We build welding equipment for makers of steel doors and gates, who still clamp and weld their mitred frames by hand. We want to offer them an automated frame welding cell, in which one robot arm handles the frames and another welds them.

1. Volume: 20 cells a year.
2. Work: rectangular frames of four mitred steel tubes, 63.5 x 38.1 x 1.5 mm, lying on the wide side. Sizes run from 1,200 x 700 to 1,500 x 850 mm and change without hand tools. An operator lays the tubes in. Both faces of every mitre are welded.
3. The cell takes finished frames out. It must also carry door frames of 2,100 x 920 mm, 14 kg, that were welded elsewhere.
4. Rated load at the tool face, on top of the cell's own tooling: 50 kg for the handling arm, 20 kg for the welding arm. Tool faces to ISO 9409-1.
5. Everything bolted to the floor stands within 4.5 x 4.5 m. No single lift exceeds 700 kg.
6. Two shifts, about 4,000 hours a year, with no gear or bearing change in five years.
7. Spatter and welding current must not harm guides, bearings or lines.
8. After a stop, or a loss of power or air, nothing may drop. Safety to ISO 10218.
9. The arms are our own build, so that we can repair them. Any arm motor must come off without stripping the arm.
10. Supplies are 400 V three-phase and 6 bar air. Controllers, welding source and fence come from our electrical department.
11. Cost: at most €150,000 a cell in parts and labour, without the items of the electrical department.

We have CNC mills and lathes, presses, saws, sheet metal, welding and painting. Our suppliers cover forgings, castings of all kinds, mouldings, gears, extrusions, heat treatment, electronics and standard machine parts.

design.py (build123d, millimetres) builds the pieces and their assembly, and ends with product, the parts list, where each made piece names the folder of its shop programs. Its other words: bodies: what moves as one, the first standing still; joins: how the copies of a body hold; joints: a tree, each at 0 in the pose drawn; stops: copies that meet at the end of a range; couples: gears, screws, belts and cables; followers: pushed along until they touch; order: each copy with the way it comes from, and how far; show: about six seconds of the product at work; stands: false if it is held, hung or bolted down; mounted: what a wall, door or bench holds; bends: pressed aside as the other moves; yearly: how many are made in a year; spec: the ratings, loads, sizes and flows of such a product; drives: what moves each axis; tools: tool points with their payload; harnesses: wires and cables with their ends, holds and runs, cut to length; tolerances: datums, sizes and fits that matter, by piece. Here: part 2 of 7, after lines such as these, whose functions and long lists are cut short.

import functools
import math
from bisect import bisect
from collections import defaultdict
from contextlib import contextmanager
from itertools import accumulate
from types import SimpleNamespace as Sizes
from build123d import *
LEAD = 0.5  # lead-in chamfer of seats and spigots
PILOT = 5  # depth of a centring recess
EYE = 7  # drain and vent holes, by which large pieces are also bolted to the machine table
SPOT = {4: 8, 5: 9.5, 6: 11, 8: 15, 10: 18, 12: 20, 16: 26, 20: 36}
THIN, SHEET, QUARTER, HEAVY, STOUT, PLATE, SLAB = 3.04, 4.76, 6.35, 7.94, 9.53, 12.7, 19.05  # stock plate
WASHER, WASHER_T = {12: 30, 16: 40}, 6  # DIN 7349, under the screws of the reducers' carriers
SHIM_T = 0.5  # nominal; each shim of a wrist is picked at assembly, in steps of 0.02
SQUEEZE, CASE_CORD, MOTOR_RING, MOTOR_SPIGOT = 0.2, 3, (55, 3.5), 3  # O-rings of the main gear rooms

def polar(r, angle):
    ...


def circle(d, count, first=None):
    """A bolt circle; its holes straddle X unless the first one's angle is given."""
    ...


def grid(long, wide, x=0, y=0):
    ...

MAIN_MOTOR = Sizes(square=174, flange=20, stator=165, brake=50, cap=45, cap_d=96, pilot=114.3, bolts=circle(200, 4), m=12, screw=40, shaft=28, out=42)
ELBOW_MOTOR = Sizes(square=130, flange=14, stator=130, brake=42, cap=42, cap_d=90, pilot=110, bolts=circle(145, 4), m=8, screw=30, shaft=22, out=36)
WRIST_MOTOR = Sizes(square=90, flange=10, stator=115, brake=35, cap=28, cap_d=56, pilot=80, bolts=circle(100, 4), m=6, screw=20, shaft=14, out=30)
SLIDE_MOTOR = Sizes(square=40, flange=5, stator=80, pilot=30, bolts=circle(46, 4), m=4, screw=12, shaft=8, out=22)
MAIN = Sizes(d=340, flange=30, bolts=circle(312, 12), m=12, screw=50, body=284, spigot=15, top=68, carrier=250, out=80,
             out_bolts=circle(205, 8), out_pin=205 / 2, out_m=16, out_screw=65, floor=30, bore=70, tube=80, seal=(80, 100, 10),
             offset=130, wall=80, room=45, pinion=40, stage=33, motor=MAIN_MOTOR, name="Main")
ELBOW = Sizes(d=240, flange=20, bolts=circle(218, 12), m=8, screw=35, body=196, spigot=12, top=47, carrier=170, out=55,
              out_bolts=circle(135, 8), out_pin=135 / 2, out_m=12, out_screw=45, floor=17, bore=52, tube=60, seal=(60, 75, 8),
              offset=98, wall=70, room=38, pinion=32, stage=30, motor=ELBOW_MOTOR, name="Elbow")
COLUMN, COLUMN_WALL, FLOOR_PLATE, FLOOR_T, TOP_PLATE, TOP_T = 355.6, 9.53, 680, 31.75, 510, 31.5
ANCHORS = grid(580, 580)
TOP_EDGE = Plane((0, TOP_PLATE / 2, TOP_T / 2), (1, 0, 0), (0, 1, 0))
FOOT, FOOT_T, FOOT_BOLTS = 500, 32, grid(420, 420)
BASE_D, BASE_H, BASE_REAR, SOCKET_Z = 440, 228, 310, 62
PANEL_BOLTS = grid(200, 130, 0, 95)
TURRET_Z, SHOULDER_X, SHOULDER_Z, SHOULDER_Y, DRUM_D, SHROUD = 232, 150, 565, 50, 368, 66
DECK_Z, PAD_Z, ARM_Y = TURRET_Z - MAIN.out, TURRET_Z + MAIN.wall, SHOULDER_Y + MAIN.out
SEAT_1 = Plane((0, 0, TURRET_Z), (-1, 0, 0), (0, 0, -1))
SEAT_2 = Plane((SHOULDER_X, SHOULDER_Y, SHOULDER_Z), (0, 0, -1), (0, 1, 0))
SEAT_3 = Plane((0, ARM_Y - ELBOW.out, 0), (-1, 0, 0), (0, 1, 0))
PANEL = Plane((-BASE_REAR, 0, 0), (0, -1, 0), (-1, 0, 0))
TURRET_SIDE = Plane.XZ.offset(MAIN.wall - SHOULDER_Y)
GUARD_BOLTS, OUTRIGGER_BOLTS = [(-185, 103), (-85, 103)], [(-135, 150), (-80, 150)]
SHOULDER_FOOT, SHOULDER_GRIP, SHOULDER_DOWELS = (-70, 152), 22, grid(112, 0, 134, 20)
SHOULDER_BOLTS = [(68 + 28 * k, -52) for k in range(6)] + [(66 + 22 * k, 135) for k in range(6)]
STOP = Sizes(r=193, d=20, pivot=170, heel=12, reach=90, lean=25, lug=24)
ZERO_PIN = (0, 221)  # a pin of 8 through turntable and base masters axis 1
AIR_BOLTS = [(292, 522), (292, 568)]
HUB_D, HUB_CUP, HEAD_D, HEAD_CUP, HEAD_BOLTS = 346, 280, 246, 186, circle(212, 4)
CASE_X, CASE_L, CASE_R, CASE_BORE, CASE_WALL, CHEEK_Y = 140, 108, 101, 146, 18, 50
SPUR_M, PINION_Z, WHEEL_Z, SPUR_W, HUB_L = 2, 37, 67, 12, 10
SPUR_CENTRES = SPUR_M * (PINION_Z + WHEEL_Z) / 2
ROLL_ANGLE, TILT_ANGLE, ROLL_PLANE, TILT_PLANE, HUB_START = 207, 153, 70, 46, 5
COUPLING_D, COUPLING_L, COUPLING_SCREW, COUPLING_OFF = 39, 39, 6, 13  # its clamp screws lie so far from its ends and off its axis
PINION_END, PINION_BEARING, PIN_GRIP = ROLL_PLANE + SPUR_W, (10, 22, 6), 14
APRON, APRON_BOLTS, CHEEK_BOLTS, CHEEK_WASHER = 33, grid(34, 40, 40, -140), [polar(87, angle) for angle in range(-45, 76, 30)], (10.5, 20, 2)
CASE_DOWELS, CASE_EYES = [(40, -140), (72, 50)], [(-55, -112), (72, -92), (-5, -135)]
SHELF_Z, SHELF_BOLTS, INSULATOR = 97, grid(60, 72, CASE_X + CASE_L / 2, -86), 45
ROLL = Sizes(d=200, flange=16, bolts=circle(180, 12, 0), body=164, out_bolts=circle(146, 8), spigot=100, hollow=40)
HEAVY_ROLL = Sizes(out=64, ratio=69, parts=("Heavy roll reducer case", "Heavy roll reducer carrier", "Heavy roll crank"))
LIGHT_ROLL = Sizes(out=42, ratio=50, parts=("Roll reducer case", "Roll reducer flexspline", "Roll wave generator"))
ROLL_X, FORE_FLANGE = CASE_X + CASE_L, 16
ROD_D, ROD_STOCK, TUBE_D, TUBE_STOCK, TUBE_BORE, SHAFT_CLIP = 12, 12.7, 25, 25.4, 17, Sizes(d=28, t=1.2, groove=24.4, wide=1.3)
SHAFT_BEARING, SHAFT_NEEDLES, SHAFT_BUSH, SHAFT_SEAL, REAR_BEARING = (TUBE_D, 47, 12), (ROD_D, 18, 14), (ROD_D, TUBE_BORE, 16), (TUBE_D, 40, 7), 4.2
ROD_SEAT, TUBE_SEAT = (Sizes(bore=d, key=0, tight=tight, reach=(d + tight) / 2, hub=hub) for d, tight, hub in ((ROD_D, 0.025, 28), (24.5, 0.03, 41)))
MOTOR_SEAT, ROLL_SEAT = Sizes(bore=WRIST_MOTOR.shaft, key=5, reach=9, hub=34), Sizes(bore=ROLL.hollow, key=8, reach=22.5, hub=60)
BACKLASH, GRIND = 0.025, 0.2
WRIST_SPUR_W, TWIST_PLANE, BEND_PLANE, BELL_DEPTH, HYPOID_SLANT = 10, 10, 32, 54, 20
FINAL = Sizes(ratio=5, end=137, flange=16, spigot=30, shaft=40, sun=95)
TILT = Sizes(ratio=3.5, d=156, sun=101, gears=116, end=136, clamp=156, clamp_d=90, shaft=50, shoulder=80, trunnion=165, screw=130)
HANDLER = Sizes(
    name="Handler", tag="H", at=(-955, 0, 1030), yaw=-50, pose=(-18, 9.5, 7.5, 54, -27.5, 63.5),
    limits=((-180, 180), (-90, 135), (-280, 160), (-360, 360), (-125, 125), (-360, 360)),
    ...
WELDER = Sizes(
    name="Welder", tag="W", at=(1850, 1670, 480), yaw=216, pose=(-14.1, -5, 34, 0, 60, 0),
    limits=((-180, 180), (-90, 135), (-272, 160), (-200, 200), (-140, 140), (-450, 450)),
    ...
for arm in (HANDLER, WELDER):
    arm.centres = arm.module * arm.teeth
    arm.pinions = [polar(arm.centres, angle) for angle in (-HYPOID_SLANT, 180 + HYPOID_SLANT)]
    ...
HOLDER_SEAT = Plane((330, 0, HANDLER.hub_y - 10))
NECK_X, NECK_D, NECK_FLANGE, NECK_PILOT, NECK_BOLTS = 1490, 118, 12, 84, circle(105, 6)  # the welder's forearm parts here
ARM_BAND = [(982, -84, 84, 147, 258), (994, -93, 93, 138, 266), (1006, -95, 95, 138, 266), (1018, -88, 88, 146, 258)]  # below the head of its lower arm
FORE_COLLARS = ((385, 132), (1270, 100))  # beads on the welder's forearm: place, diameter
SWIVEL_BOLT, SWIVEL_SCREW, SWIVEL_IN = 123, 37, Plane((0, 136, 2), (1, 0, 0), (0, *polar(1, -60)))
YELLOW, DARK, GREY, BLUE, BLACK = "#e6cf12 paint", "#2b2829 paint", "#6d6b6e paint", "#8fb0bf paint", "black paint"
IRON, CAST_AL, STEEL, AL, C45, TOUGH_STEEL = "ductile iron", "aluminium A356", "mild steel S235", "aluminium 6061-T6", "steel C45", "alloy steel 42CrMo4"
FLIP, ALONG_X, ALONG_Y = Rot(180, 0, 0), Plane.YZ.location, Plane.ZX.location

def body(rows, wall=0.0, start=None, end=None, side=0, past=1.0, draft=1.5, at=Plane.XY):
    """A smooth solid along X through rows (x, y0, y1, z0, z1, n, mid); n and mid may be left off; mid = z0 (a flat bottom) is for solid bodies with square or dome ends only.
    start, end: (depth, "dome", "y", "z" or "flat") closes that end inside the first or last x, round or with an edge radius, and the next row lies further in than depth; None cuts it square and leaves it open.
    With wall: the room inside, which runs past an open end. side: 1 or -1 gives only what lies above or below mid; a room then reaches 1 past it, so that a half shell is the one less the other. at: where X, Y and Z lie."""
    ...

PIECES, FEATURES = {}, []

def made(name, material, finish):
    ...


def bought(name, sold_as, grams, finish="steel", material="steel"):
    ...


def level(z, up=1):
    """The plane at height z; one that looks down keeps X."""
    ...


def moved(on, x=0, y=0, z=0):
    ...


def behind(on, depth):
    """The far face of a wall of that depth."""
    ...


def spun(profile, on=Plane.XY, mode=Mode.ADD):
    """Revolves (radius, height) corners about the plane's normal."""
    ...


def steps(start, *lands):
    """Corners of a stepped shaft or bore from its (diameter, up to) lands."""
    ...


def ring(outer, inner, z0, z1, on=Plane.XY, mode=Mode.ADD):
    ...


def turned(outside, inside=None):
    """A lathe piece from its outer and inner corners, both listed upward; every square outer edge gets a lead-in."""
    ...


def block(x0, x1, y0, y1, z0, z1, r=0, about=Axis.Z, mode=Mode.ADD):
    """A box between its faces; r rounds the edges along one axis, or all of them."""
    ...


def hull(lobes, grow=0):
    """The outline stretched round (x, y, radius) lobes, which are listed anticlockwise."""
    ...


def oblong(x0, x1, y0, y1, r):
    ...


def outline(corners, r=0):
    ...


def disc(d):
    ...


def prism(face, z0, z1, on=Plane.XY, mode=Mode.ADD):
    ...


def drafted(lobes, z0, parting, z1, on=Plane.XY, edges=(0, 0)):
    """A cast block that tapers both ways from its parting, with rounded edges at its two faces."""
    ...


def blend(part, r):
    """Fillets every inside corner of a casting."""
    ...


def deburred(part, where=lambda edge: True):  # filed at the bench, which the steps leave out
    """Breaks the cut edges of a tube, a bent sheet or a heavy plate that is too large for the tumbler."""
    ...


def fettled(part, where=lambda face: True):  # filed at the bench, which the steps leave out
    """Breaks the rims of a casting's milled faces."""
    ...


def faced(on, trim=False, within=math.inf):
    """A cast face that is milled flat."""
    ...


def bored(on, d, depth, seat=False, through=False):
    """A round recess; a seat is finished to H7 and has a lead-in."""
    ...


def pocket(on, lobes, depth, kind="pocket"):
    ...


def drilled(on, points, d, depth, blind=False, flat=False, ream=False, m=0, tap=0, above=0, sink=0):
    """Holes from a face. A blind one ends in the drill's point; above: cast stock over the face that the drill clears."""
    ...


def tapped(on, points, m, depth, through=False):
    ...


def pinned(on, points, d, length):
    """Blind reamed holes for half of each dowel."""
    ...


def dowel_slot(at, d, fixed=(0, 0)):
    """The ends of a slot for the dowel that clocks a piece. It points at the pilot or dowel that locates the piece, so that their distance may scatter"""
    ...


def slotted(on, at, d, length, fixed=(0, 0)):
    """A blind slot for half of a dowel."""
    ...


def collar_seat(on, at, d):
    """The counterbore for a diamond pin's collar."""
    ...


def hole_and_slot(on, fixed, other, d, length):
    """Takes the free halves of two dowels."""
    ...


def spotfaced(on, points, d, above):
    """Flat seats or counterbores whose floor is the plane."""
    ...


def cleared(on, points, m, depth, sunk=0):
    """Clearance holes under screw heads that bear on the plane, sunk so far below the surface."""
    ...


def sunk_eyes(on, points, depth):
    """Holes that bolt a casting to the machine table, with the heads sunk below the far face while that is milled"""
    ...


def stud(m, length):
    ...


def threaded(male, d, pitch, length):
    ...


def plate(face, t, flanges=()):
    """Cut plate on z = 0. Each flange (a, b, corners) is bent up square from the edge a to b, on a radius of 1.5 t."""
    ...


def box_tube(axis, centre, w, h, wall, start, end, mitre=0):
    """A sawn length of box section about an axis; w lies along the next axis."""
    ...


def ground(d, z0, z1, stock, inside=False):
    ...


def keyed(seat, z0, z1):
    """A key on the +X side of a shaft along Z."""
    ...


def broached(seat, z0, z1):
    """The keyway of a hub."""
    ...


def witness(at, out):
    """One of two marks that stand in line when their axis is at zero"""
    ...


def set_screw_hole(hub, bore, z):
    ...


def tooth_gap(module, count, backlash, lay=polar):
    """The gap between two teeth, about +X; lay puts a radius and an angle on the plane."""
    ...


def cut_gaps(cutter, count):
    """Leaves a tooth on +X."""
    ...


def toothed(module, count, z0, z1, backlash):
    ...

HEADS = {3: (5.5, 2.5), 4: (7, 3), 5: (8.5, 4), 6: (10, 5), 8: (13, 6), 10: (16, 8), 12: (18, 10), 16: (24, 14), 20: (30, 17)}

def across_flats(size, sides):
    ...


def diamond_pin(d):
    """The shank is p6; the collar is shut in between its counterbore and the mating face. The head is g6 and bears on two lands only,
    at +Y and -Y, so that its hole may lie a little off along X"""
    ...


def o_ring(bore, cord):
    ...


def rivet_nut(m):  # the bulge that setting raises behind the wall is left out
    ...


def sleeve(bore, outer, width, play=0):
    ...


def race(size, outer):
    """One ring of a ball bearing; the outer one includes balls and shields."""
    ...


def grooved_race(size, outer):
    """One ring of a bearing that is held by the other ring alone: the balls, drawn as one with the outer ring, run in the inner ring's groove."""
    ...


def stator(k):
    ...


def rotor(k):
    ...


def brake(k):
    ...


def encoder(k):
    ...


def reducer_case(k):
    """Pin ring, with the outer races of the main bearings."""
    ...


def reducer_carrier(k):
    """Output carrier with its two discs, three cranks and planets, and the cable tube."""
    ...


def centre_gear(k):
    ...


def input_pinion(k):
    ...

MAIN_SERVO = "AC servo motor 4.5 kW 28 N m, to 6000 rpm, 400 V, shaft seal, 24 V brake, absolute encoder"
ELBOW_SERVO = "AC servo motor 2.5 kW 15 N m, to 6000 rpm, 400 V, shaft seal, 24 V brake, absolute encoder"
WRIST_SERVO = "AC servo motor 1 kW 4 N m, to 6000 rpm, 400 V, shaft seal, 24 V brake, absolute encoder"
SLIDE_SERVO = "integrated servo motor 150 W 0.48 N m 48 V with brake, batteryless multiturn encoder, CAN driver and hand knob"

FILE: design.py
MAIN_REDUCER = "hollow cycloidal reducer 4000 N m, 181.5:1 with centre gear and pinion, sealed main bearings"
ELBOW_REDUCER = "hollow cycloidal reducer 1800 N m, 153.75:1 with centre gear and pinion, sealed main bearings"
ROLL_REDUCER = "hollow strain wave reducer size 45, 50:1, 229 N m, sealed, with crossed roller bearing"
HEAVY_ROLL_REDUCER = "hollow cycloidal reducer size 200, 69:1, 420 N m, sealed, main bearings for 2000 N m of tilt"
TILT_REDUCER = "hollow planetary reducer 3.5:1, 350 N m, 1 arcmin, sealed, sun and carrier on their own bearings, with a shrink disc to clamp a 50 shaft"
FINAL_REDUCER = "planetary reducer 5:1, 200 N m, 1 arcmin, hollow, sealed, flange on taper roller bearings for 450 N m of tilt"
# Lip seals are drawn as fitted, without the oversize of their rim and the squeeze of their lip


@bought("Main motor stator", MAIN_SERVO, 17000, BLACK)
def make_main_motor_stator():
    return stator(MAIN_MOTOR)


@bought("Main motor rotor", MAIN_SERVO, 6500)
def make_main_motor_rotor():
    return rotor(MAIN_MOTOR)


@bought("Main motor brake", MAIN_SERVO, 5000, BLACK)
def make_main_motor_brake():
    return brake(MAIN_MOTOR)


@bought("Main motor encoder", MAIN_SERVO, 400, "#c8142d plastic")
def make_main_motor_encoder():
    return encoder(MAIN_MOTOR)


@bought("Elbow motor stator", ELBOW_SERVO, 8000, BLACK)
def make_elbow_motor_stator():
    return stator(ELBOW_MOTOR)


@bought("Elbow motor rotor", ELBOW_SERVO, 3000)
def make_elbow_motor_rotor():
    return rotor(ELBOW_MOTOR)


@bought("Elbow motor brake", ELBOW_SERVO, 2300, BLACK)
def make_elbow_motor_brake():
    return brake(ELBOW_MOTOR)


@bought("Elbow motor encoder", ELBOW_SERVO, 350, "#c8142d plastic")
def make_elbow_motor_encoder():
    return encoder(ELBOW_MOTOR)


@bought("Wrist motor stator", WRIST_SERVO, 3000, BLACK)
def make_wrist_motor_stator():
    return stator(WRIST_MOTOR)


@bought("Wrist motor rotor", WRIST_SERVO, 1150)
def make_wrist_motor_rotor():
    return rotor(WRIST_MOTOR)


@bought("Wrist motor brake", WRIST_SERVO, 1000, BLACK)
def make_wrist_motor_brake():
    return brake(WRIST_MOTOR)


@bought("Wrist motor encoder", WRIST_SERVO, 150, "#c8142d plastic")
def make_wrist_motor_encoder():
    return encoder(WRIST_MOTOR)


@bought("Slide motor stator", SLIDE_SERVO, 520, BLACK)
def make_slide_motor_stator():
    return stator(SLIDE_MOTOR)


@bought("Slide motor rotor", SLIDE_SERVO, 180, "blackened steel")
def make_slide_motor_rotor():
    return rotor(SLIDE_MOTOR)


@bought("Main reducer case", MAIN_REDUCER, 15000, "blackened steel")
def make_main_reducer_case():
    return reducer_case(MAIN)


@bought("Main reducer carrier", MAIN_REDUCER, 31000)
def make_main_reducer_carrier():
    return reducer_carrier(MAIN)


@bought("Main centre gear", MAIN_REDUCER, 4200)
def make_main_centre_gear():
    return centre_gear(MAIN)


@bought("Main input pinion", MAIN_REDUCER, 330)
def make_main_input_pinion():
    return input_pinion(MAIN)


@bought("Elbow reducer case", ELBOW_REDUCER, 6000, "blackened steel")
def make_elbow_reducer_case():
    return reducer_case(ELBOW)


@bought("Elbow reducer carrier", ELBOW_REDUCER, 11500)
def make_elbow_reducer_carrier():
    return reducer_carrier(ELBOW)


@bought("Elbow centre gear", ELBOW_REDUCER, 2200)
def make_elbow_centre_gear():
    return centre_gear(ELBOW)


@bought("Elbow input pinion", ELBOW_REDUCER, 180)
def make_elbow_input_pinion():
    return input_pinion(ELBOW)


@bought("Main tube seal", "lip seal 80x100x10 NBR", 45, "black rubber", "rubber NBR")
def make_main_tube_seal():
    return sleeve(*MAIN.seal)


@bought("Lip seal", "lip seal 60x75x8 NBR", 22, "black rubber", "rubber NBR")
def make_lip_seal():
    return sleeve(*ELBOW.seal)


@bought("Small lip seal", "lip seal 35x47x7 NBR", 9, "black rubber", "rubber NBR")
def make_small_lip_seal():
    return sleeve(*WELDER.seal)


@bought("Handler cheek seal", "lip seal 60x70x7 NBR", 12, "black rubber", "rubber NBR")
def make_handler_cheek_seal():
    return sleeve(*HANDLER.cheek_seal)


@bought("Welder cheek seal", "lip seal 35x42x4 NBR", 3, "black rubber", "rubber NBR")
def make_welder_cheek_seal():
    return sleeve(*WELDER.cheek_seal)


@bought("Main case seal", "ORING 285x3", 8, "black rubber", "rubber NBR")
def make_main_case_seal():
    return o_ring(MAIN.body + 1, CASE_CORD)


@bought("Elbow case seal", "ORING 197x3", 6, "black rubber", "rubber NBR")
def make_elbow_case_seal():
    return o_ring(ELBOW.body + 1, CASE_CORD)


@bought("Motor seal", "ORING 55x3.5", 2, "black rubber", "rubber NBR")
def make_motor_seal():
    return o_ring(*MOTOR_RING)


@bought("Diamond pin 6", "diamond locating pin 6 x 18 with collar, hardened and ground", 3.6)
def make_diamond_pin_6():
    return diamond_pin(6)


@bought("Diamond pin 8", "diamond locating pin 8 x 18 with collar, hardened and ground", 6.2)
def make_diamond_pin_8():
    return diamond_pin(8)


@bought("Diamond pin 10", "diamond locating pin 10 x 18 with collar, hardened and ground", 9.6)
def make_diamond_pin_10():
    return diamond_pin(10)


@bought("Rivet nut M4", "knurled blind rivet nut M4, flush head", 1, "zinc steel")
def make_rivet_nut_m4():
    return rivet_nut(4)


@bought("Rivet nut M6", "knurled blind rivet nut M6, flush head", 4, "zinc steel")
def make_rivet_nut_m6():
    return rivet_nut(6)


@bought("Shaft bearing inner", "ball bearing 6005-2RS", 28)
def make_shaft_bearing_inner():
    return race(SHAFT_BEARING, False)


@bought("Shaft bearing outer", "ball bearing 6005-2RS", 52)
def make_shaft_bearing_outer():
    return race(SHAFT_BEARING, True)


@bought("Shaft needle bearing", "drawn cup needle bearing HK1214-RS", 11)
def make_shaft_needle_bearing():
    return sleeve(*SHAFT_NEEDLES, 0.04)


@bought("Shaft bush", "drive shaft bush: oil-filled sintered bronze in a rubber jacket, 12 x 17 x 16", 8, "black rubber", "rubber NBR")
def make_shaft_bush():
    return sleeve(*SHAFT_BUSH, 0.08)


@bought("Shaft seal", "lip seal 25x40x7 FKM", 9, "black rubber", "rubber FKM")
def make_shaft_seal():
    return sleeve(*SHAFT_SEAL)


@bought("Shaft clip", "snap ring for shafts SW 25 x 1.2", 1, "blackened steel", "spring steel")
def make_shaft_clip():
    k = SHAFT_CLIP
    with BuildPart() as p:
        ring(k.d, k.groove, 0, k.t)
        block(0, k.d, -1.5, 1.5, 0, k.t, mode=Mode.SUBTRACT)
    return p.part


PIECES["Shaft clip"]["flexible"] = True


@bought("Coupling", "disc coupling 10 N m with clamp hubs, bores 14 with keyway and 12", 105, "aluminium", "aluminium")
def make_coupling():
    middle = WRIST_MOTOR.out - HUB_START + 0.5
    with BuildPart() as p:
        turned(steps(0, (COUPLING_D, COUPLING_L)), steps(0, (WRIST_MOTOR.shaft, middle), (ROD_D, COUPLING_L)))
        broached(MOTOR_SEAT, 0, middle)
        for z in (COUPLING_SCREW, COUPLING_L - COUPLING_SCREW):  # the heads of its M4 clamp screws
            head = moved(Plane.ZX.offset(8), z, -COUPLING_OFF)
            ring(SPOT[4], 0, 0, COUPLING_D, head, Mode.SUBTRACT)
            prism(across_flats(HEADS[4][1], 6), -2.2, 0, head, Mode.SUBTRACT)
    return p.part


@bought("Pinion end bearing inner", "ball bearing 6900-2Z/C3", 3)
def make_pinion_end_bearing_inner():
    return race(PINION_BEARING, False)


@bought("Pinion end bearing outer", "ball bearing 6900-2Z/C3", 6)
def make_pinion_end_bearing_outer():
    return race(PINION_BEARING, True)


def make_washer_m10():
    return sleeve(*CHEEK_WASHER)


@bought("Washer M12", "heavy washer DIN 7349 M12, hardened", 26, "blackened steel")
def make_washer_m12():
    return sleeve(13, WASHER[12], WASHER_T)


@bought("Washer M16", "heavy washer DIN 7349 M16, hardened", 48, "blackened steel")
def make_washer_m16():
    return sleeve(17, WASHER[16], WASHER_T)


@bought("Grease plug", "socket plug M6 x 6", 1, "blackened steel")
def make_grease_plug():
    with BuildPart() as p:
        stud(6, 6)
        prism(across_flats(3, 6), -3, 0, mode=Mode.SUBTRACT)
    return p.part


@bought("Handler pinion bearing inner", "double-row angular contact bearing 3303", 60)
def make_handler_pinion_bearing_inner():
    return race(HANDLER.pinion_bearing, False)


@bought("Handler pinion bearing outer", "double-row angular contact bearing 3303", 120)
def make_handler_pinion_bearing_outer():
    return race(HANDLER.pinion_bearing, True)


@bought("Welder pinion bearing inner", "double-row angular contact bearing 3202", 22)
def make_welder_pinion_bearing_inner():
    return race(WELDER.pinion_bearing, False)


@bought("Welder pinion bearing outer", "double-row angular contact bearing 3202", 44)
def make_welder_pinion_bearing_outer():
    return race(WELDER.pinion_bearing, True)


@bought("Handler wrist bearing inner", "angular contact bearing 71910-2RS", 50)
def make_handler_wrist_bearing_inner():
    return grooved_race(HANDLER.bearing, False)


@bought("Handler wrist bearing outer", "angular contact bearing 71910-2RS", 80)
def make_handler_wrist_bearing_outer():
    return grooved_race(HANDLER.bearing, True)


@bought("Welder wrist bearing inner", "angular contact bearing 71806-2RS", 10)
def make_welder_wrist_bearing_inner():
    return grooved_race(WELDER.bearing, False)


@bought("Welder wrist bearing outer", "angular contact bearing 71806-2RS", 16)
def make_welder_wrist_bearing_outer():
    return grooved_race(WELDER.bearing, True)


@bought("Handler cheek bearing inner", "angular contact bearing 71812", 40)
def make_handler_cheek_bearing_inner():
    return race(HANDLER.cheek_bearing, False)


@bought("Handler cheek bearing outer", "angular contact bearing 71812", 60)
def make_handler_cheek_bearing_outer():
    return race(HANDLER.cheek_bearing, True)


@bought("Welder cheek bearing inner", "angular contact bearing 71807", 11)
def make_welder_cheek_bearing_inner():
    return race(WELDER.cheek_bearing, False)


@bought("Welder cheek bearing outer", "angular contact bearing 71807", 17)
def make_welder_cheek_bearing_outer():
    return race(WELDER.cheek_bearing, True)


def outer_shim(bearing):
    """Behind an outer ring: the inner ones set a ring gear's backlash, those in the covers the preload."""
    return sleeve(bearing[1] - 5.5, bearing[1] - 0.1, SHIM_T)


def mitre_shim(a):
    """Sets a mitre gear's mounting distance."""
    return sleeve(a.tenon[0] + 0.2, a.bearing[0] + 4, SHIM_T)


def pinion_shim(a):
    """Sets a hypoid pinion's depth."""
    return sleeve(a.pinion_bearing[0] + 0.1, a.shank + 4, SHIM_T)


@bought("Handler bearing shim", "shim ring for a 72 bore, picked from a set", 2)
def make_handler_bearing_shim():
    return outer_shim(HANDLER.bearing)


@bought("Welder bearing shim", "shim ring for a 42 bore, picked from a set", 1.2)
def make_welder_bearing_shim():
    return outer_shim(WELDER.bearing)


@bought("Handler cheek shim", "shim ring for a 78 bore, picked from a set", 2.5)
def make_handler_cheek_shim():
    return outer_shim(HANDLER.cheek_bearing)


@bought("Welder cheek shim", "shim ring for a 47 bore, picked from a set", 1.5)
def make_welder_cheek_shim():
    return outer_shim(WELDER.cheek_bearing)


@bought("Handler mitre shim", "shim ring 34 x 54, picked from a set", 5)
def make_handler_mitre_shim():
    return mitre_shim(HANDLER)


@bought("Welder mitre shim", "shim ring 20 x 34, picked from a set", 2)
def make_welder_mitre_shim():
    return mitre_shim(WELDER)


@bought("Handler pinion shim", "shim ring DIN 988 17 x 24, picked from a set", 1)
def make_handler_pinion_shim():
    return pinion_shim(HANDLER)


@bought("Welder pinion shim", "shim ring DIN 988 15 x 21, picked from a set", 0.7)
def make_welder_pinion_shim():
    return pinion_shim(WELDER)


@bought("Handler needle bearing", "drawn cup needle bearing HK2016", 19)
def make_handler_needle_bearing():
    return sleeve(*HANDLER.needles, 0.04)


@bought("Welder needle bearing", "drawn cup needle bearing HK1712", 12)
def make_welder_needle_bearing():
    return sleeve(*WELDER.needles, 0.04)


def roll_case(k):
    with BuildPart() as p:
        turned(steps(-PILOT, (CASE_BORE - 0.04, 0), (ROLL.d, ROLL.flange), (ROLL.body, k.out - 19)), steps(-PILOT, (ROLL.hollow + 0.06, 2), (120.06, k.out - 19)))
        cleared(level(ROLL.flange), ROLL.bolts, 8, ROLL.flange)
    return p.part


def roll_output(k):
    with BuildPart() as p:
        turned(steps(2.1, (120, k.out - 18), (ROLL.body, k.out), (ROLL.spigot - 0.04, k.out + 4)), steps(2.1, (110, k.out - 24), (ROLL.hollow + 0.06, k.out + 4)))
        tapped(level(k.out), ROLL.out_bolts, 8, 18, through=True)
    return p.part


def roll_input(k):
    start = ROLL_PLANE - CASE_L
    with BuildPart() as p:
        turned(steps(start, (ROLL.hollow, 2.1), (109, k.out - 24.1), (ROLL.hollow, k.out - 12)), steps(start, (30, k.out - 12)))
        keyed(ROLL_SEAT, start + 1, start + SPUR_W + HUB_L - 1)
    return p.part


@bought("Roll reducer case", ROLL_REDUCER, 3300, YELLOW)
def make_roll_reducer_case():
    return roll_case(LIGHT_ROLL)


@bought("Roll reducer flexspline", ROLL_REDUCER, 2700, YELLOW)
def make_roll_reducer_flexspline():
    return roll_output(LIGHT_ROLL)


@bought("Roll wave generator", ROLL_REDUCER, 900)
def make_roll_wave_generator():
    return roll_input(LIGHT_ROLL)


@bought("Heavy roll reducer case", HEAVY_ROLL_REDUCER, 5200, YELLOW)
def make_heavy_roll_reducer_case():
    return roll_case(HEAVY_ROLL)


@bought("Heavy roll reducer carrier", HEAVY_ROLL_REDUCER, 4300, YELLOW)
def make_heavy_roll_reducer_carrier():
    return roll_output(HEAVY_ROLL)


@bought("Heavy roll crank", HEAVY_ROLL_REDUCER, 2200)
def make_heavy_roll_crank():
    return roll_input(HEAVY_ROLL)


@bought("Final reducer case", FINAL_REDUCER, 2300, YELLOW)
def make_final_reducer_case():
    """z = 0 is the wrist's centre."""
    a, start = HANDLER, HANDLER.tilt_end - FINAL.spigot
    with BuildPart() as p:
        prism(hull(oblong(*[-a.half, a.half] * 2, 3)), a.tilt_end, FINAL.end)
        turned(steps(start, (a.bearing[1] - 0.04, a.tilt_end)))
        spun([(0, start), *steps(start, (FINAL.shaft + 0.06, a.tilt_end), (70, 120), (60.06, 129), (a.hub + 0.06, FINAL.end)), (0, FINAL.end)], mode=Mode.SUBTRACT)
        cleared(level(a.tilt_end + FINAL.flange), cap_bolts(a), a.cap_m, FINAL.flange, sunk=FINAL.end - a.tilt_end - FINAL.flange)
        tapped(Plane.YZ.offset(a.half), [(0, SWIVEL_BOLT)], 5, 7.5)
    return p.part


@bought("Final reducer carrier", FINAL_REDUCER, 1400)
def make_final_reducer_carrier():
    a = HANDLER
    end = a.nose - a.flange_t + 3
    with BuildPart() as p:
        turned(steps(FINAL.sun + 0.1, (69, 119.9), (60, 129.1), (a.hub, end)), steps(FINAL.sun + 0.1, (SPOT[a.core_m], end)))
        tapped(level(end), a.hub_bolts, a.core_m, 18, through=True)
        pinned(level(end), a.hub_pins, a.core_pin, a.pin_l)
    return p.part


@bought("Final reducer sun", FINAL_REDUCER, 600)
def make_final_reducer_sun():
    a = HANDLER
    with BuildPart() as p:
        turned(steps(a.back, (a.bearing[0], a.tilt_end - FINAL.spigot - 0.1), (FINAL.shaft, a.tilt_end + 0.1), (FINAL.shaft + 8, FINAL.sun)))
        mitre_seat(a, FINAL.sun)
    return p.part


@bought("Tilt reducer case", TILT_REDUCER, 2200, YELLOW)
def make_tilt_reducer_case():
    """z = 0 is the wrist's centre; it takes the place of the left cover."""
    a = HANDLER
    lip, seat = a.face - 2, a.face + SHIM_T
    with BuildPart() as p:
        turned(steps(lip, (a.ring[1] + 3.96, seat), (a.cover_d, seat + 5), (TILT.d, TILT.end)),
               steps(lip, (a.ring[1] + 1, seat + 1), (a.ring[0], TILT.sun + 1), (TILT.d - 12, TILT.end - 6), (TILT.clamp_d + 0.06, TILT.end)))
        cleared(level(seat + 5), a.cover_bolts, a.m, 5)
    return p.part


@bought("Tilt reducer carrier", TILT_REDUCER, 2100, "blackened steel")
def make_tilt_reducer_carrier():
    with BuildPart() as p:
        turned(steps(TILT.sun + 1.1, (TILT.d - 12.06, TILT.end - 6.1), (TILT.clamp_d, TILT.clamp)), steps(TILT.sun + 1.1, (TILT.shaft + 12, TILT.gears + 0.1), (TILT.shaft, TILT.clamp)))
        for at in circle(TILT.clamp_d - 16, 8):  # the screws of its shrink disc
            prism(across_flats(10, 6), TILT.clamp, TILT.clamp + 4, Plane((*at, 0)))
    return p.part


@bought("Tilt reducer sun", TILT_REDUCER, 550)
def make_tilt_reducer_sun():
    a = HANDLER
    with BuildPart() as p:
        turned(steps(a.web[0], (a.seal[0], a.web[1]), (a.ring[0] - 6, TILT.sun), (TILT.shaft + 11, TILT.gears)), steps(a.web[0], (TILT.shaft + 1, TILT.gears)))
        tapped(level(a.web[1], -1), a.ring_bolts, a.m, TILT.sun - a.web[1], through=True)
        drilled(level(a.web[1], -1), [a.ring_pin], a.m, TILT.sun - a.web[1], ream=True)
    return p.part


@bought("Tilt reducer shim", "shim ring 154 x 184 with six holes, picked from a set", 30)
def make_tilt_reducer_shim():
    """Sets the backlash of the ring gear on the reducer's sun"""
    a = HANDLER
    with BuildPart() as p:
        ring(a.cover_d, a.ring[1] + 4.2, 0, SHIM_T)
        cleared(level(SHIM_T), a.cover_bolts, a.m, SHIM_T)
    return p.part


# Hypoid pairs are bought as matched sets, and set with shims in the fork; they are listed as gear units and their teeth aren't drawn
# Both pinions of a wrist lie below the tilt axis and their rings face each other, so the two sets are of opposite hands
HANDLER_TILT_SET, HANDLER_TWIST_SET, WELDER_TILT_SET, WELDER_TWIST_SET = (
    f"hypoid reducer set {a.hypoid}:1, {a.ring[1]} mm, lapped, {hands}" for a in (HANDLER, WELDER) for hands in ("right-hand pinion and left-hand ring", "left-hand pinion and right-hand ring"))


def hypoid_ring(a, pinned_in=False):
    """Ring gear on the wrist's cross axis; its teeth face inward. Its six screws hold 510 N m by friction in the handler and 135 in the welder, for peaks of 190 and 78."""
    teeth = a.pinions[0][0] + a.shank / 2 + 0.3
    with BuildPart() as p:
        turned(steps(teeth, (a.ring[1], a.web[1])), steps(teeth, (a.ring[0], a.web[0]), (a.seal[0] + 0.02, a.web[1])))
        cleared(level(a.web[1]), a.ring_bolts, a.m, a.web[1] - a.web[0])
        if pinned_in:
            drilled(level(a.web[1]), [a.ring_pin], a.m, a.web[1] - a.web[0], ream=True)
            collar_seat(level(a.web[1]), a.ring_pin, a.m)
        else:  # its shaft's dowel clocks it in a radial slot
            prism(hull(dowel_slot(a.ring_pin, a.m)), *a.web, mode=Mode.SUBTRACT)
    return p.part


def hypoid_pinion(a, end):
    """Pinion shaft: z = 0 is the fork's rear face, the head lies toward +Z. Its spur gear sits flush with its end."""
    with BuildPart() as p:
        turned(steps(end, (ROD_D + ROD_SEAT.tight, -6), (a.pinion_bearing[0], a.pinion_bearing[2] + SHIM_T), (a.shank, a.root - a.ring[1] / 2 + 5)) + [(a.shank / 2 - 1, a.root - a.ring[0] / 2 + 3)])
        threaded(True, a.pinion_bearing[0], 1, 6)
    return p.part


TILT_END, TWIST_END = -BEND_PLANE - WRIST_SPUR_W, -TWIST_PLANE - WRIST_SPUR_W - HUB_L


def lock_nut(a):
    """Draws a pinion's shoulder against its bearing"""
    bore, r = a.pinion_bearing[0], a.lock_nut / 2
    with BuildPart() as p:
        spun([(bore / 2, -5), (r, -5), (r, -1), (r - 2, 0), (bore / 2, 0)])
        with PolarLocations(r, 4):
            Box(4, 4, 12, mode=Mode.SUBTRACT)
        threaded(False, bore, 1, 5)
    return p.part


def mitre_gear(a):
    """Straight teeth, whose cones meet at the origin; a tenon on its back is a light press fit in the shaft."""
    k, back, slant = a.mitre, a.back - SHIM_T, math.sqrt(2)
    r, rise = k.module * k.teeth / 2, k.module / slant
    toe = 1 - k.face / (r * slant)
    gap = lambda z: tooth_gap(k.module, k.teeth * slant, 0.06, lambda s, angle: polar(z * s / (2 * r * slant - s), angle * slant)).moved(Pos(0, 0, z))
    with BuildPart() as p:
        spun([(0, toe * (r - rise)), (toe * (r + rise), toe * (r - rise)), (r + rise, r - rise), (r, r), (a.bearing[0] / 2 + 2, back), (0, back)])
        cut_gaps(Solid.make_loft([gap(z).outer_wire() for z in (r / 2, a.back)], ruled=True), k.teeth)
        prism(hull(tenon(a), 0.006), back, a.back + 5 - LEAD)
        loft([level(a.back + 5 - z) * hull(tenon(a), z - LEAD + 0.006) for z in (LEAD, 0)])
        tapped(level(a.back + 5), [(0, 0)], a.core_m, a.back + 5 - toe * (r - rise), through=True)
    return p.part


def tenon(a):
    long, wide = a.tenon
    return [(side * (long - wide) / 2, 0, wide / 2) for side in (-1, 1)]


@bought("Handler hypoid ring", HANDLER_TILT_SET, 1250)
def make_handler_hypoid_ring():
    return hypoid_ring(HANDLER, pinned_in=True)


@bought("Handler hypoid pinion", HANDLER_TILT_SET, 320)
def make_handler_hypoid_pinion():
    return hypoid_pinion(HANDLER, TILT_END)


@bought("Handler twist ring", HANDLER_TWIST_SET, 1250)
def make_handler_twist_ring():
    return hypoid_ring(HANDLER)


@bought("Handler twist pinion", HANDLER_TWIST_SET, 320)
def make_handler_twist_pinion():
    return hypoid_pinion(HANDLER, TWIST_END)


@bought("Welder hypoid ring", WELDER_TILT_SET, 320)
def make_welder_hypoid_ring():
    return hypoid_ring(WELDER)


@bought("Welder hypoid pinion", WELDER_TILT_SET, 200)
def make_welder_hypoid_pinion():
    return hypoid_pinion(WELDER, TILT_END)


@bought("Welder twist ring", WELDER_TWIST_SET, 320)
def make_welder_twist_ring():
    return hypoid_ring(WELDER)


@bought("Welder twist pinion", WELDER_TWIST_SET, 200)
def make_welder_twist_pinion():
    return hypoid_pinion(WELDER, TWIST_END)


@bought("Handler lock nut", "self-locking shaft nut M17 x 1", 13, "blackened steel")
def make_handler_lock_nut():
    return lock_nut(HANDLER)


@bought("Welder lock nut", "self-locking shaft nut M15 x 1", 10, "blackened steel")
def make_welder_lock_nut():
    return lock_nut(WELDER)


@bought("Handler mitre gear", "straight mitre gear, module 3, 20 teeth, case hardened and lapped", 300)
def make_handler_mitre_gear():
    return mitre_gear(HANDLER)


@bought("Welder mitre gear", "straight mitre gear, module 2, 18 teeth, case hardened and lapped", 55)
def make_welder_mitre_gear():
    return mitre_gear(WELDER)


@bought("Insulator", "standoff insulator M8 x 45, male and female", 70, "black plastic", "bakelite")
def make_insulator():
    with BuildPart() as p:
        prism(across_flats(19, 6), 0, INSULATOR)
        stud(8, 12)
        tapped(level(INSULATOR), [(0, 0)], 8, 14)
    return p.part


# ---------------------------------------------------------------- Pedestals


@made("Floor plate", STEEL, GREY)
def make_floor_plate():
    with BuildPart() as p:
        plate(hull(oblong(*[-FLOOR_PLATE / 2, FLOOR_PLATE / 2] * 2, 30)), FLOOR_T)
        deburred(p.part)
        cleared(level(FLOOR_T), ANCHORS, 20, FLOOR_T)
    return p.part


@made("Pedestal top", STEEL, GREY)
def make_pedestal_top():
    with BuildPart() as p:
        plate(hull(oblong(*[-TOP_PLATE / 2, TOP_PLATE / 2] * 2, 20)) - disc(100), TOP_T)
        deburred(p.part)
        tapped(level(TOP_T), FOOT_BOLTS, 20, TOP_T, through=True)
        tapped(TOP_EDGE, [(0, 0)], 8, 12)
    return p.part


@made("Gusset", STEEL, GREY)
def make_gusset():
    """X runs along the plate, Y along the post."""
    with BuildPart() as p:
        plate(outline([(0, 0), (70, 0), (70, 15), (15, 160), (0, 160)]), PLATE)
    return p.part


def column(a):
    with BuildPart() as p:
        box_tube("Z", (0, 0, 0), COLUMN, COLUMN, COLUMN_WALL, FLOOR_T, a.at[2] - TOP_T)
    return p.part


# ---------------------------------------------------------------- Arms


def drive_seat(k, on):
    """What a housing needs to carry a reducer and its motor: spigot bore, gear room, seal seat, bolt circles and grease holes"""
    motor, far = k.motor, behind(on, k.wall)
    bored(on, k.body + 8, CASE_GLAND)
    bored(on.offset(-CASE_GLAND), k.body, k.room - CASE_GLAND, seat=True)
    bored(on.offset(-k.room), k.seal[1], k.seal[2], seat=True)
    bored(on.offset(-k.room - k.seal[2]), k.tube + 4, k.wall - k.room - k.seal[2], through=True)
    tapped(on, k.bolts, k.m, k.screw - k.flange + 3)
    pilot = MOTOR_SPIGOT + 0.1
    bored(moved(far, k.offset), motor.pilot, pilot, seat=True)
    bored(moved(far, k.offset, 0, -pilot), MOTOR_RING[0] + 2 * MOTOR_RING[1] + 1.5, MOTOR_SPIGOT + MOTOR_GLAND - pilot)
    bored(moved(far, k.offset, 0, -pilot), k.pinion + 8, k.wall - k.spigot - pilot - 1)
    tapped(moved(far, k.offset), motor.bolts, motor.m, motor.screw - motor.flange + 3)
    spotfaced(far.offset(-GREASE_SINK), grease_holes(k), SPOT[10], GREASE_SINK)
    tapped(far.offset(-GREASE_SINK), grease_holes(k), 10, k.wall - k.room - GREASE_SINK, through=True)


GREASE_SINK = 15
CASE_GLAND, MOTOR_GLAND = (round((1 - SQUEEZE) * cord, 1) for cord in (CASE_CORD, MOTOR_RING[1]))


def grease_holes(k):
    return grid(0, 0.7 * k.body, -10)


def output_seat(k, on, raised=0, sunk=4):
    """The recess, cable hole, bolt circle and dowel slot by which a link sits on a reducer's carrier; the plane is the carrier's face, looking at it. The slot lies on the link's +Y."""
    bored(on.offset(PILOT), k.carrier, PILOT, seat=True)
    bored(on, k.bore + 30, k.floor + raised + sunk, through=True)
    spotfaced(behind(on, k.floor + raised), k.out_bolts, WASHER[k.out_m] + 2, sunk)
    cleared(behind(on, k.floor + raised), k.out_bolts, k.out_m, k.floor + raised)
    slotted(on, (0, k.out_pin * on.y_dir.Y), 10, 18)


def connector_box():
    with BuildPart() as p:
        drafted(oblong(-BASE_REAR - 60, -120, -122, 122, 20), 0, 0, 185, edges=(0, 10))
    return p.part


def base_skin():  # the inside corners of the iron castings have no fillets
    with BuildPart() as p:
        drafted(oblong(*[-FOOT / 2, FOOT / 2] * 2, 40), 0, 0, FOOT_T, edges=(0, 5))
        spun([(0, 10), (BASE_D / 2 + 12, 10), (BASE_D / 2 + 11, FOOT_T), (BASE_D / 2, FOOT_T + 12), (BASE_D / 2 - 5, 150), (BASE_D / 2 - 22, 176), (BASE_D / 2 - 24, BASE_H), (0, BASE_H)])
        add(connector_box())
        drafted(oblong(150, 240, -58, 58, 14), 10, 10, BASE_H)  # boss for the stop
        drafted(oblong(-22, 22, 170, 240, 14), 10, 10, BASE_H)  # boss for the mastering pin
        faced(level(BASE_H))
        split(bisect_by=PANEL, keep=Keep.BOTTOM)
        faced(level(0, -1))
    return p.part


def base_room():
    with BuildPart() as p:
        spun([(0, -1), (190, -1), (186, DECK_Z - MAIN.floor - 12), (176, DECK_Z - MAIN.floor - 2), (0, DECK_Z - MAIN.floor - 2)])
        block(-BASE_REAR - 1, -150, -88, 88, 18, 112, 12, Axis.X)
        block(-BASE_REAR - 1, -235, -86, 86, 60, 165, 12, Axis.X)
    return p.part


def base_well():
    with BuildPart() as p:
        spun([(0, DECK_Z + PILOT), (168, DECK_Z + PILOT), (174, DECK_Z + PILOT + 6), (177, BASE_H + 1), (0, BASE_H + 1)])
    return p.part


@made("Base", IRON, DARK)
def make_base():
    with BuildPart() as p:
        add(base_skin())
        fettled(p.part)
        add([base_room(), base_well()], mode=Mode.SUBTRACT)
        output_seat(MAIN, level(DECK_Z))
        cleared(level(FOOT_T - 2), FOOT_BOLTS, 20, FOOT_T - 2, sunk=3)
        tapped(PANEL, PANEL_BOLTS, 6, 14)
        post_seat(BASE_POST)
        tapped(BASE_EARTH, [(0, 0)], 8, 16)
        drilled(level(DECK_Z + PILOT), circle(300, 4), EYE, 40)
        lean, wide = math.radians(STOP.lean), STOP.d / 2 + 0.25
        end = (BASE_H - STOP.pivot) * math.tan(lean) + STOP.d / 2 / math.cos(lean)
        pocket(level(BASE_H), [(STOP.r, side * (end - wide), wide) for side in (-1, 1)], BASE_H - STOP.pivot + 18)
        drilled(Plane.YZ.offset(237), [(0, STOP.pivot)], 10, 64, ream=True)
        pinned(level(BASE_H), [ZERO_PIN], 8, 24)
    return p.part


@made("Swing stop", TOUGH_STEEL, "blackened steel")
def make_swing_stop():
    with BuildPart() as p:
        turned(steps(-STOP.heel, (STOP.d, STOP.reach)))
        drilled(Plane.YZ.offset(STOP.d / 2), [(0, 0)], 10.1, STOP.d)
    return p.part


def post_seat(on):
    spotfaced(on, [(0, 0)], 24, 4)
    tapped(on, [(0, 0)], 8, 16)

def turntable_skin():
    with BuildPart() as p:
        spun([(0, TURRET_Z), (232, TURRET_Z), (231, TURRET_Z + 26), (218, TURRET_Z + 42), (160, PAD_Z - 16), (60, PAD_Z - 6), (0, PAD_Z - 6)])
        for pad in ((-226, -48, -94, 116), (-156, -58, 90, 168), (7, 47, -192, -115)):  # for motor, outrigger and tie post
            drafted(oblong(*pad, 14), TURRET_Z, TURRET_Z, PAD_Z)
        drafted([(*corner, 14) for corner in ((60, -60), (214, -60), (214, 60), (181, 141), (60, 141))], TURRET_Z, TURRET_Z, PAD_Z)  # for the shoulder
        for ends in (((196, -40), (110, -172)), ((110, -172), (-45, -198))):  # ribs under the shoulder's motor
            drafted([(*end, 12) for end in ends], TURRET_Z + 2, TURRET_Z + 2, PAD_Z - 4, edges=(0, 6))
        faced(SEAT_1)
        faced(level(PAD_Z))
    return p.part


def turntable_groove():
    with BuildPart() as p:
        spun([(172, TURRET_Z - 4), (174, TURRET_Z + 33), (180, TURRET_Z + 38), (204, TURRET_Z + 32), (210, TURRET_Z + 26), (212, TURRET_Z - 4)])
        block(-220, -165, -STOP.lug / 2, STOP.lug / 2, TURRET_Z - 4, TURRET_Z + 40, mode=Mode.SUBTRACT)  # the stop's lug
    return p.part


@made("Turntable", IRON, YELLOW)
def make_turntable():  # the shoulder is bolted on, so that the cutter reaches the motor's pad
    with BuildPart() as p:
        add(turntable_skin())
        fettled(p.part)
        add(turntable_groove(), mode=Mode.SUBTRACT)
        drive_seat(MAIN, SEAT_1)
        tapped(level(PAD_Z), GUARD_BOLTS + OUTRIGGER_BOLTS, 8, 18)
        tapped(level(PAD_Z), SHOULDER_BOLTS, 12, 20)
        pinned(level(PAD_Z), SHOULDER_DOWELS, 16, 32)
        drilled(level(TURRET_Z, -1), [(ZERO_PIN[0], -ZERO_PIN[1])], 8, 44, ream=True)
        tapped(TURRET_POST, [(0, 0)], 8, 16)
        tapped(Plane.YZ.offset(227), [(-20, PAD_Z - 18)], 16, 24)  # for a transport bracket
        drilled(level(TURRET_Z + 58), [polar(192, angle) for angle in (65, 100, 228, 243)], EYE, 28)
    return p.part


def shoulder_skin():
    """Drawn along Y, where the outlines are (height, forward)."""
    side, r, foot = SHOULDER_Y - MAIN.wall, DRUM_D / 2, PAD_Z - 12
    lug = [(SHOULDER_Z, SHOULDER_X - 10, 160), (790, 62, 88)]
    with BuildPart() as p:
        drafted(oblong(foot, PAD_Z + SHOULDER_GRIP + 6, 49, 226, 7), SHOULDER_FOOT[0], 0, SHOULDER_FOOT[1], Plane.ZX)
        split(bisect_by=Plane((225, 60, 0), z_dir=(92, 36, 0)), keep=Keep.BOTTOM)
        drafted(oblong(PAD_Z + 38, 480, SHOULDER_X - 92, SHOULDER_X + 92, 16), side, 0, 12, Plane.ZX)  # motor pad
        drafted(lug, side + 6, 0, 96, Plane.ZX, edges=(10, 4))
        loft([Plane.ZX.offset(y) * hull(lug, -inset) for y, inset in ((14, 22), (18, 18), (97, 15))], ruled=True, mode=Mode.SUBTRACT)
        for low, high in ((80, 30), (188, 286)):  # legs
            drafted([(foot, low, 27), (490, high, 26)], side + 6, 0, SHOULDER_Y + SHROUD - 6, Plane.ZX, edges=(0, 5))
        drafted([(foot, 188, 10), (foot, 80, 10), (SHOULDER_Z, SHOULDER_X, r - 30)], -10, 0, 14, Plane.ZX)  # web
        spun([(0, side), (r - 10, side), (r - 1, side + 10), (r, 0), (r - 3, SHOULDER_Y + SHROUD), (0, SHOULDER_Y + SHROUD)], moved(Plane.ZX, SHOULDER_Z, SHOULDER_X))
        faced(level(PAD_Z, -1), trim=True)
        faced(TURRET_SIDE)
    return p.part


@made("Shoulder", IRON, YELLOW)
def make_shoulder():
    foot = level(PAD_Z, -1)
    with BuildPart() as p:
        add(shoulder_skin())
        bored(SEAT_2.offset(SHROUD), MAIN.d + 4, SHROUD)
        drive_seat(MAIN, SEAT_2)
        tapped(TURRET_SIDE, AIR_BOLTS, 8, 16)
        x, z = polar(DRUM_D / 2, 60)
        tapped(Plane((SHOULDER_X + x, 20, SHOULDER_Z + z), z_dir=(x, 0, z)), [(0, 0)], 20, 22)  # for a lifting eye
        for side, edge in zip((-1, 1), SHOULDER_FOOT):  # ledges for the screws' heads
            ledge = oblong(30, 250, *sorted(-side * (PAD_Z + SHOULDER_GRIP + z) for z in (0, 24)), 10)
            pocket(cheek_side(side).offset(abs(edge) + 1), ledge, 31)
        cleared(foot, [(x, -y) for x, y in SHOULDER_BOLTS], 12, SHOULDER_GRIP)
        hole_and_slot(foot, *((x, -y) for x, y in SHOULDER_DOWELS), 16, 32)
        witness((SHOULDER_X + DRUM_D / 2, SHOULDER_Y + SHROUD - 8, SHOULDER_Z), (1, 0, 0))
        drilled(Plane.ZX.offset(14), [(815, 35), (785, 110)], EYE, 40)
        sunk_eyes(Plane.ZX.offset(14), grid(0, 60, 364, SHOULDER_X), 14 + MAIN.wall - SHOULDER_Y)
    return p.part


def arm_rows(a):
    return [(*row, 4.5, a.mid) for row in a.arm_rows]


def lower_arm_skin(a):
    """X runs from shoulder to elbow, Z along their axes."""
    inner = ARM_Y - PILOT
    with BuildPart() as p:
        add(body(arm_rows(a)))
        if a is WELDER:
            add(body([(*row, 4.5, a.mid) for row in ARM_BAND]))
        for x, r, outer in ((0, HUB_D / 2, a.hub_y), (a.lower, HEAD_D / 2, a.head_y)):
            spun([(0, inner), (r - 7, inner), (r - 3, inner + 5), (r, a.mid), (r - 2.5, outer - 5), (r - 6, outer), (0, outer)], Plane((x, 0, 0), (1 if x else -1, 0, 0), (0, 0, 1)))
            faced(moved(level(inner, -1), x), within=r)
        faced(moved(level(a.head_y), a.lower))
        blend(p.part, 12)
    return p.part


def lower_arm_room(a):
    rows = [(x, y0, y1, max(z0, ARM_Y + MAIN.floor - 4 + a.raised * (not 200 < x < a.lower - 100)), *rest) for x, y0, y1, z0, *rest in arm_rows(a)]
    rows[0], rows[-1] = (rows[0][0], -100, 100, *rows[0][3:]), (rows[-1][0], -70, 70, *rows[-1][3:])
    with BuildPart() as p:
        add(body(rows, a.wall))
        for x, r, floor, outer in ((0, HUB_CUP / 2, ARM_Y + MAIN.floor + 2, a.hub_y), (a.lower, HEAD_CUP / 2, ARM_Y + ELBOW.floor + 2, a.head_y)):
            floor += a.raised  # the handler's deep cups have thicker floors, so that the cutter reaches them
            spun([(0, floor), (r - 8, floor), (r - 4, floor + 4), (r, outer + 1), (0, outer + 1)], Plane((x, 0, 0), (1 if x else -1, 0, 0), (0, 0, 1)))
    return p.part


def lower_arm(a):
    with BuildPart() as p:
        add(lower_arm_skin(a))
        add(lower_arm_room(a), mode=Mode.SUBTRACT)
        output_seat(MAIN, level(ARM_Y, -1), a.raised)
        output_seat(ELBOW, moved(level(ARM_Y, -1), a.lower), a.raised)
        tapped(moved(level(a.head_y), a.lower), HEAD_BOLTS, 8, 18)
        post_seat(a.post)
        post_seat(a.earth_seat)
        witness((0, HUB_D / 2, ARM_Y + 8), (0, 1, 0))
        witness((a.lower, -HEAD_D / 2, ARM_Y + 8), (0, -1, 0))
        if a is HANDLER:
            spotfaced(HOLDER_SEAT, [(0, 0)], 24, 5)
            tapped(HOLDER_SEAT, [(0, 0)], 8, a.wall, through=True)
        else:  # a row of holes for the user's fittings
            drilled(level(a.hub_y), [(250, y) for y in (-48, -24, 24, 48)], 6.8, 30)
        for side in (level(ARM_Y, -1), level(a.hub_y)):
            drilled(side, [(250, 0), (a.lower - 200, 0)], EYE, 70)
    return p.part


@made("Head cover", STEEL, YELLOW)
def make_head_cover():
    with BuildPart() as p:
        plate(hull([(0, 0, HEAD_D / 2 - 7), (-112, 78, 12), (-112, -78, 12)]), HEAVY)
        cleared(level(HEAVY), HEAD_BOLTS, 8, HEAVY)
        tapped(level(HEAVY), [(0, 0)], 8, HEAVY, through=True)
    return p.part


def elbow_skin(a):
    seat = SEAT_3.origin.Y
    cheek = [(-118, -112, -40, 60), (-95, -a.rise - 10, -40, 72), (-50, -a.rise - 62, -50, 88), (30, -a.rise - 84, -60, 98), (CASE_X + 10, -a.rise - 86, -a.rise + 88, 101)]
    with BuildPart() as p:
        drafted([(0, 0, 122), (72, CASE_X + 5, 20), (-10, CASE_X + 5, 20)], seat - ELBOW.wall, CHEEK_Y, seat + 3, Plane.ZX)
        drafted([(0, 0, 118), (-52, -150, 18), (52, -150, 18)], seat - ELBOW.wall, CHEEK_Y, CHEEK_Y, Plane.ZX)  # motor ear
        add(body([(x, y0, y1, CHEEK_Y, z1, 2.5, CHEEK_Y) for x, y0, y1, z1 in cheek], at=Plane((0, 0, 0), (1, 0, 0), (0, 1, 0))))
        drafted(oblong(a.rise + 66, a.rise + 100, CASE_X - 55, CASE_X + 20, 10), 8, CHEEK_Y, CHEEK_Y + 12, Plane.ZX)  # lug for the gear case's top screw
        faced(Plane.YZ.offset(CASE_X), trim=True)
        faced(behind(SEAT_3, ELBOW.wall))
    return p.part


def elbow(a):
    with BuildPart() as p:
        add(elbow_skin(a))
        fettled(p.part)
        bored(SEAT_3.offset(28), ELBOW.d + 10, 28)
        drive_seat(ELBOW, SEAT_3)
        front = moved(Plane.YZ.offset(CASE_X), 0, a.rise)
        tapped(front, APRON_BOLTS, 12, 20)
        tapped(front, CHEEK_BOLTS, 10, 20)
        pinned(front, CASE_DOWELS, 10, 18)
        witness((-123, SEAT_3.origin.Y - 6, 0), (-1, 0, 0))  # between the reducer's seat and the pinion's room
        tapped(ELBOW_POST, [(0, 0)], 12, 18)
        drilled(Plane.XZ.offset(-CHEEK_Y), [(-50, a.rise - 20), (30, a.rise + 55), (100, a.rise - 40)], EYE, 52)
    return p.part


def gear_case_skin():
    """Z runs along the forearm from the motors' face; X is to the arm's left."""
    with BuildPart() as p:
        drafted([(0, 0, CASE_R + 3), (-118, 68, 36), (-118, -68, 36)], 0, 0, CASE_L)
        drafted([(0, 0, CASE_R), (-110, -64, 36), (20, -160, 24), (56, -160, 24)], 0, 0, APRON + 2, edges=(0, 4))
        faced(level(0, -1))
        faced(level(CASE_L))
    return p.part


@made("Gear case", CAST_AL, YELLOW)
def make_gear_case():  # its faces, and those of the wrist, are closed with liquid gasket
    rear, k = level(0, -1), WRIST_MOTOR
    with BuildPart() as p:
        add(gear_case_skin())
        fettled(p.part)
        bored(level(CASE_L), CASE_BORE, CASE_L - CASE_WALL, seat=True)
        tapped(level(CASE_L), ROLL.bolts, 8, 16)
        bored(rear, k.pilot, CASE_WALL, seat=True, through=True)
        tapped(rear, k.bolts, k.m, 12)
        for angle in (ROLL_ANGLE, TILT_ANGLE):
            seat = moved(rear, *polar(SPUR_CENTRES, angle))
            bored(seat, k.pilot, PINION_END + 2, seat=True)
            pinned(seat.offset(-PINION_END - 2), [(0, 0)], PINION_BEARING[0], 2 * PIN_GRIP)
            tapped(seat, k.bolts, k.m, 12)
        spotfaced(level(APRON), APRON_BOLTS, WASHER[12] + 2, 3)
        cleared(level(APRON), APRON_BOLTS, 12, APRON)
        spotfaced(level(APRON), CHEEK_BOLTS, CHEEK_WASHER[1] + 1, CASE_L - APRON)
        cleared(level(APRON), CHEEK_BOLTS, 10, APRON)
        hole_and_slot(rear, *((x, -y) for x, y in CASE_DOWELS[::-1]), 10, 18)
        sunk_eyes(level(APRON + 2), CASE_EYES, APRON + 2)
        top = Plane(ALONG_X.inverse() * Pos(-CASE_X, 0, SHELF_Z))
        spotfaced(top, SHELF_BOLTS, 24, 8)
        tapped(top, SHELF_BOLTS, 8, 14)
        # The oil filler lies on the line of the coupling's clamp screw, which a key reaches through it; the plug at the side shows the level
        spotfaced(FILLER, [(0, 0)], SPOT[10], 5)
        drilled(FILLER, [(0, 0)], 8.5, CASE_R + 7 - k.pilot / 2, m=10, tap=14)
        spotfaced(OIL_LEVEL, [(0, 0)], SPOT[8], 5)
        drilled(OIL_LEVEL, [(0, 0)], 6.8, CASE_R - k.pilot / 2, m=8, tap=14)
    return p.part


FILLER = moved(Plane.ZX.offset(CASE_R + 2), HUB_START + COUPLING_SCREW, -COUPLING_OFF)
OIL_LEVEL = moved(Plane.YZ.offset(CASE_R - 1), 0, CASE_WALL - 7)


@made("Pinion pin", TOUGH_STEEL, "steel")
def make_pinion_pin():
    """Pressed into the gear case up to its collar; the bearing in a pinion's end slides onto its nose"""
    d, _, width = PINION_BEARING
    with BuildPart() as p:
        turned(steps(-PIN_GRIP, (d + 0.04, 0), (d + 3, 1.5), (d - 0.02, width + 3)))
    return p.part


def spur_gear(module, count, width, seat, hub_length=HUB_L, nose=0):  # the flanks are lapped in pairs after hardening, which the steps leave out
    """Teeth from z = 0, then the hub with its set screw. A motor's pinion holds a bearing in its free end"""
    end, r, bore = width + hub_length, seat.hub / 2, seat.bore + 0.02 * bool(seat.key)
    _, d, deep = PINION_BEARING
    mouth = [(d - GRIND, deep - nose), (d - 3, deep + 2 - nose)] * (seat is MOTOR_SEAT)
    with BuildPart() as p:
        turned([(r, -nose), (r, -1), (r + 1, 0)] * bool(nose) + steps(0, (module * (count + 2), width)) + [(r + 1, width), (r, width + 1), (r, end)], steps(-nose, *mouth, (seat.bore - GRIND, end)))
        if seat.key:
            broached(seat, -nose, end)
        toothed(module, count, 0, width, BACKLASH * module)
        set_screw_hole(seat.hub, 2 * seat.reach, end - HUB_L / 2)
        if mouth:
            ground(d - 0.01, -nose, deep - nose, d - GRIND, inside=True)
        ground(bore, mouth[-1][1] if mouth else 0, end, seat.bore - GRIND, inside=True)
    return p.part


FORE_AXIS = Plane.YZ.rotated((90, 0, 0))


def fore_body(rows):
    return body([(x, -y, y, -z, z, n, 0) for x, y, z, n in rows])


def cast_flange(x, d, thick, toward):
    """A flange whose face is milled; its back is a cone toward the tube."""
    back = x + toward * (thick + 1)
    spun([(0, x), (d / 2, x), (d / 2, back), (d / 2 - 24, back + toward * 12), (0, back + toward * 12)], FORE_AXIS)
    faced(behind(Plane.YZ, -x) if toward > 0 else Plane.YZ.offset(x))


def forearm_skin(a):
    with BuildPart() as p:
        add(fore_body(a.fore_rows))
        cast_flange(a.fore_x, ROLL.body, FORE_FLANGE, 1)
        if a is HANDLER:
            faced(Plane.YZ.offset(a.bell))
        else:
            cast_flange(NECK_X, NECK_D, NECK_FLANGE, -1)
            for x, d in FORE_COLLARS:
                spun([(0, x - 16), (d / 2 - 12, x - 16), (d / 2, x - 7), (d / 2, x + 7), (d / 2 - 12, x + 16), (0, x + 16)], FORE_AXIS)
    return p.part


THROAT, SEAL_ROOM = 34, SHAFT_SEAL[2] + 1  # cored at both ends of a forearm, where seals keep the oil out of it


def bell_throat(a, r):
    return [(r, a.bell - 88), (THROAT / 2, a.bell - 78), (THROAT / 2, a.bell + 1), (0, a.bell + 1)]
